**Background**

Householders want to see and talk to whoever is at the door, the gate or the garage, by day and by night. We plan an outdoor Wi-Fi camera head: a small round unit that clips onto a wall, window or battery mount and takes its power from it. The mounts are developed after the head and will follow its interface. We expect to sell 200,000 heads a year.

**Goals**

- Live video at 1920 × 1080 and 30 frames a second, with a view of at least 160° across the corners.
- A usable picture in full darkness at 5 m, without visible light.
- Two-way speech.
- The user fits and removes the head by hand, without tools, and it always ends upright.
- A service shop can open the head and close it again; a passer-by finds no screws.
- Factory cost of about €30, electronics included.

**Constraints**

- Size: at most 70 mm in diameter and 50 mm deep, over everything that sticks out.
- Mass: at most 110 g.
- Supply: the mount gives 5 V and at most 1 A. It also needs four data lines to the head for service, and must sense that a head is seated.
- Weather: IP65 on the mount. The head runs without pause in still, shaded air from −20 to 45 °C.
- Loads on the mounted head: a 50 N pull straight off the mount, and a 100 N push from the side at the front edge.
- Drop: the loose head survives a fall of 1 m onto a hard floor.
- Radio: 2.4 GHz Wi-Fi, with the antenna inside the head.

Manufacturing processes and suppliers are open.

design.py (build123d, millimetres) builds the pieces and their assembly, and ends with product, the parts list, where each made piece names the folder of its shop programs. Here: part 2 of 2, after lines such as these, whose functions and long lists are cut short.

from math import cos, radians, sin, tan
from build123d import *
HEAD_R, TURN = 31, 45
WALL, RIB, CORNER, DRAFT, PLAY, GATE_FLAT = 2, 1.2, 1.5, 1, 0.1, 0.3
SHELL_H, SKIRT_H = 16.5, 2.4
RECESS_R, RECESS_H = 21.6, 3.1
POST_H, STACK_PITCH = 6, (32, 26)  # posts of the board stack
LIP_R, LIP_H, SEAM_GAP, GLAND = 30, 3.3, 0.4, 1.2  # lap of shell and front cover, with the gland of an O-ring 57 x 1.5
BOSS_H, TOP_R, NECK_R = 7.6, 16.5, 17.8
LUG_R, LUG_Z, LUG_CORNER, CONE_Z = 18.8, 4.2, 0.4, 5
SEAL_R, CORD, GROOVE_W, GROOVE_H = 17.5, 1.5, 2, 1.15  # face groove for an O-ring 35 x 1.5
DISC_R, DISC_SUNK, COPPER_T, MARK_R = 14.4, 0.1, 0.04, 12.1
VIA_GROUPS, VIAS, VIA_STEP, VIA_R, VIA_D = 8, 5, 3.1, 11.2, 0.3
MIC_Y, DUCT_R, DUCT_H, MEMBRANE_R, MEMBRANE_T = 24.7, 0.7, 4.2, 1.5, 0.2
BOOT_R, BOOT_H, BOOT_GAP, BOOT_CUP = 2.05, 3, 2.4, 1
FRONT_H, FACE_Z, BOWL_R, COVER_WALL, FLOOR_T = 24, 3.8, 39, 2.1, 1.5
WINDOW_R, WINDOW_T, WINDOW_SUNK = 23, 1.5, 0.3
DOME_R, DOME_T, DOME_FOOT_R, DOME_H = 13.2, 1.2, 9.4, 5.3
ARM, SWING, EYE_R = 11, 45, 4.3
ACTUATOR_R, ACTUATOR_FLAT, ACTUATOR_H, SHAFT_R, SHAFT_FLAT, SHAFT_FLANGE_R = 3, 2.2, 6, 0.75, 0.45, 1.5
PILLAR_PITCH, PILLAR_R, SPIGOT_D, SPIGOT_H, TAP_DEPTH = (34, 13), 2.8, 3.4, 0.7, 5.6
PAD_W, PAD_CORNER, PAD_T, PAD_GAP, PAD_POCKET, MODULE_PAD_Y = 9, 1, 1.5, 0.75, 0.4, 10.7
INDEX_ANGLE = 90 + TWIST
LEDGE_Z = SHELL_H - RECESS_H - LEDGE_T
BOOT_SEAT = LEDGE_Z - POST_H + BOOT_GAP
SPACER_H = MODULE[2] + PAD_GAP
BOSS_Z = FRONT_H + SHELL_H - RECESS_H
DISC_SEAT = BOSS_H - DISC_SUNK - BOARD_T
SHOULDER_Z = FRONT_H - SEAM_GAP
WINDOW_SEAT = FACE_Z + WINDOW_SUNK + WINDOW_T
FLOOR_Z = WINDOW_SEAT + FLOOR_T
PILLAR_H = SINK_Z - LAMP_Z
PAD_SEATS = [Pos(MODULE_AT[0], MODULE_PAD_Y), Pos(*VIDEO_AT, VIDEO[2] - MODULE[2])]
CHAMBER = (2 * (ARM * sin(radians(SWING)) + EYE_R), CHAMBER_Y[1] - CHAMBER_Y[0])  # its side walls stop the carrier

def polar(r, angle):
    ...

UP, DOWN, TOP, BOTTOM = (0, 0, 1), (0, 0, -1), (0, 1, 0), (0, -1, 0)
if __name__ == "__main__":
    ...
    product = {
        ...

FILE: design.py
        "tolerances": {
            "Shell": {"features": [
                {"at": (RECESS_R, 0, SHELL_H - 2), "size": [0, 0.25]},
                {"at": (0, LIP_R, 2), "size": [-0.14, 0.14]},
                {"at": (STACK_PITCH[0] / 2 + 2, STACK_PITCH[1] / 2, LEDGE_Z - POST_H), "place": 0.1},
                {"at": (BOOT_R - 0.5, MIC_Y, BOOT_SEAT), "place": 0.1}]},
            "Bayonet boss": {"features": [
                {"at": (SEAL_R + 1, 0, GROOVE_H), "place": 0.07},
                {"at": (DISC_R + PLAY, 0, DISC_SEAT + 0.5), "size": [0, 0.2], "position": 0.15},
                {"at": polar(LUG_R - 0.5, INDEX_ANGLE) + (0, 0, LUG_Z), "place": 0.08},
                {"at": (VIA_R, 0, DISC_SEAT), "place": 0.1}]},
            "Front cover": {"features": [
                {"at": (LIP_R - GLAND, 0, FRONT_H + LIP_H - 1), "size": [-0.14, 0.14]},
                {"at": (HEAD_R - 0.5, 0, SHOULDER_Z), "place": 0.15},
                {"at": (WINDOW_R + PLAY, 0, FACE_Z + 1), "size": [0, 0.25]},
                {"at": (WINDOW_R - 1, 0, WINDOW_SEAT), "place": 0.15}]},
            "Heat sink": {"features": [
                {"at": (STACK_PITCH[0] / 2 + 2, STACK_PITCH[1] / 2, SPACER_H), "place": 0.1},
                {"at": (PILLAR_PITCH[0] / 2 + 2, PILLAR_PITCH[1] / 2, PILLAR_H), "place": 0.1},
                *[{"at": seat.position + (0, 0, PAD_POCKET), "place": 0.1} for seat in PAD_SEATS]]},
            "Bezel": {"features": [{"at": (DOME_FOOT_R + PLAY, 0, DOME_H - FLOOR_Z - 0.5), "size": [0, 0.2]}]},
            "Dome": {"features": [{"at": (DOME_FOOT_R, 0, DOME_H - 0.5), "size": [-0.2, 0]}]},
            "Lens holder": {"features": [{"at": (side * CHAMBER[0] / 2, 0, 2), "place": 0.1} for side in (-1, 1)]},
            "Filter carrier": {"features": [{"at": (0, -SHAFT_R, 0), "size": [-0.06, 0.02]}]},
        },
        "spec": {"size": [2 * HEAD_R, 2 * HEAD_R, BOSS_Z + BOSS_H], "grams": 90, "volts": 5, "watts": 3, "ip": 65,
                 "use": "outdoor", "celsius": [-20, 45], "ambient": 72, "drop_mm": 1000,
                 "loads": [{"on": "Front cover-1", "newtons": 50, "way": DOWN}, {"on": "Front cover-1", "newtons": 100, "way": BOTTOM}],
                 "work": [{"drive": "night", "by": "motor", "out": "night", "travel": SWING, "rated": 0.3}]},
    }
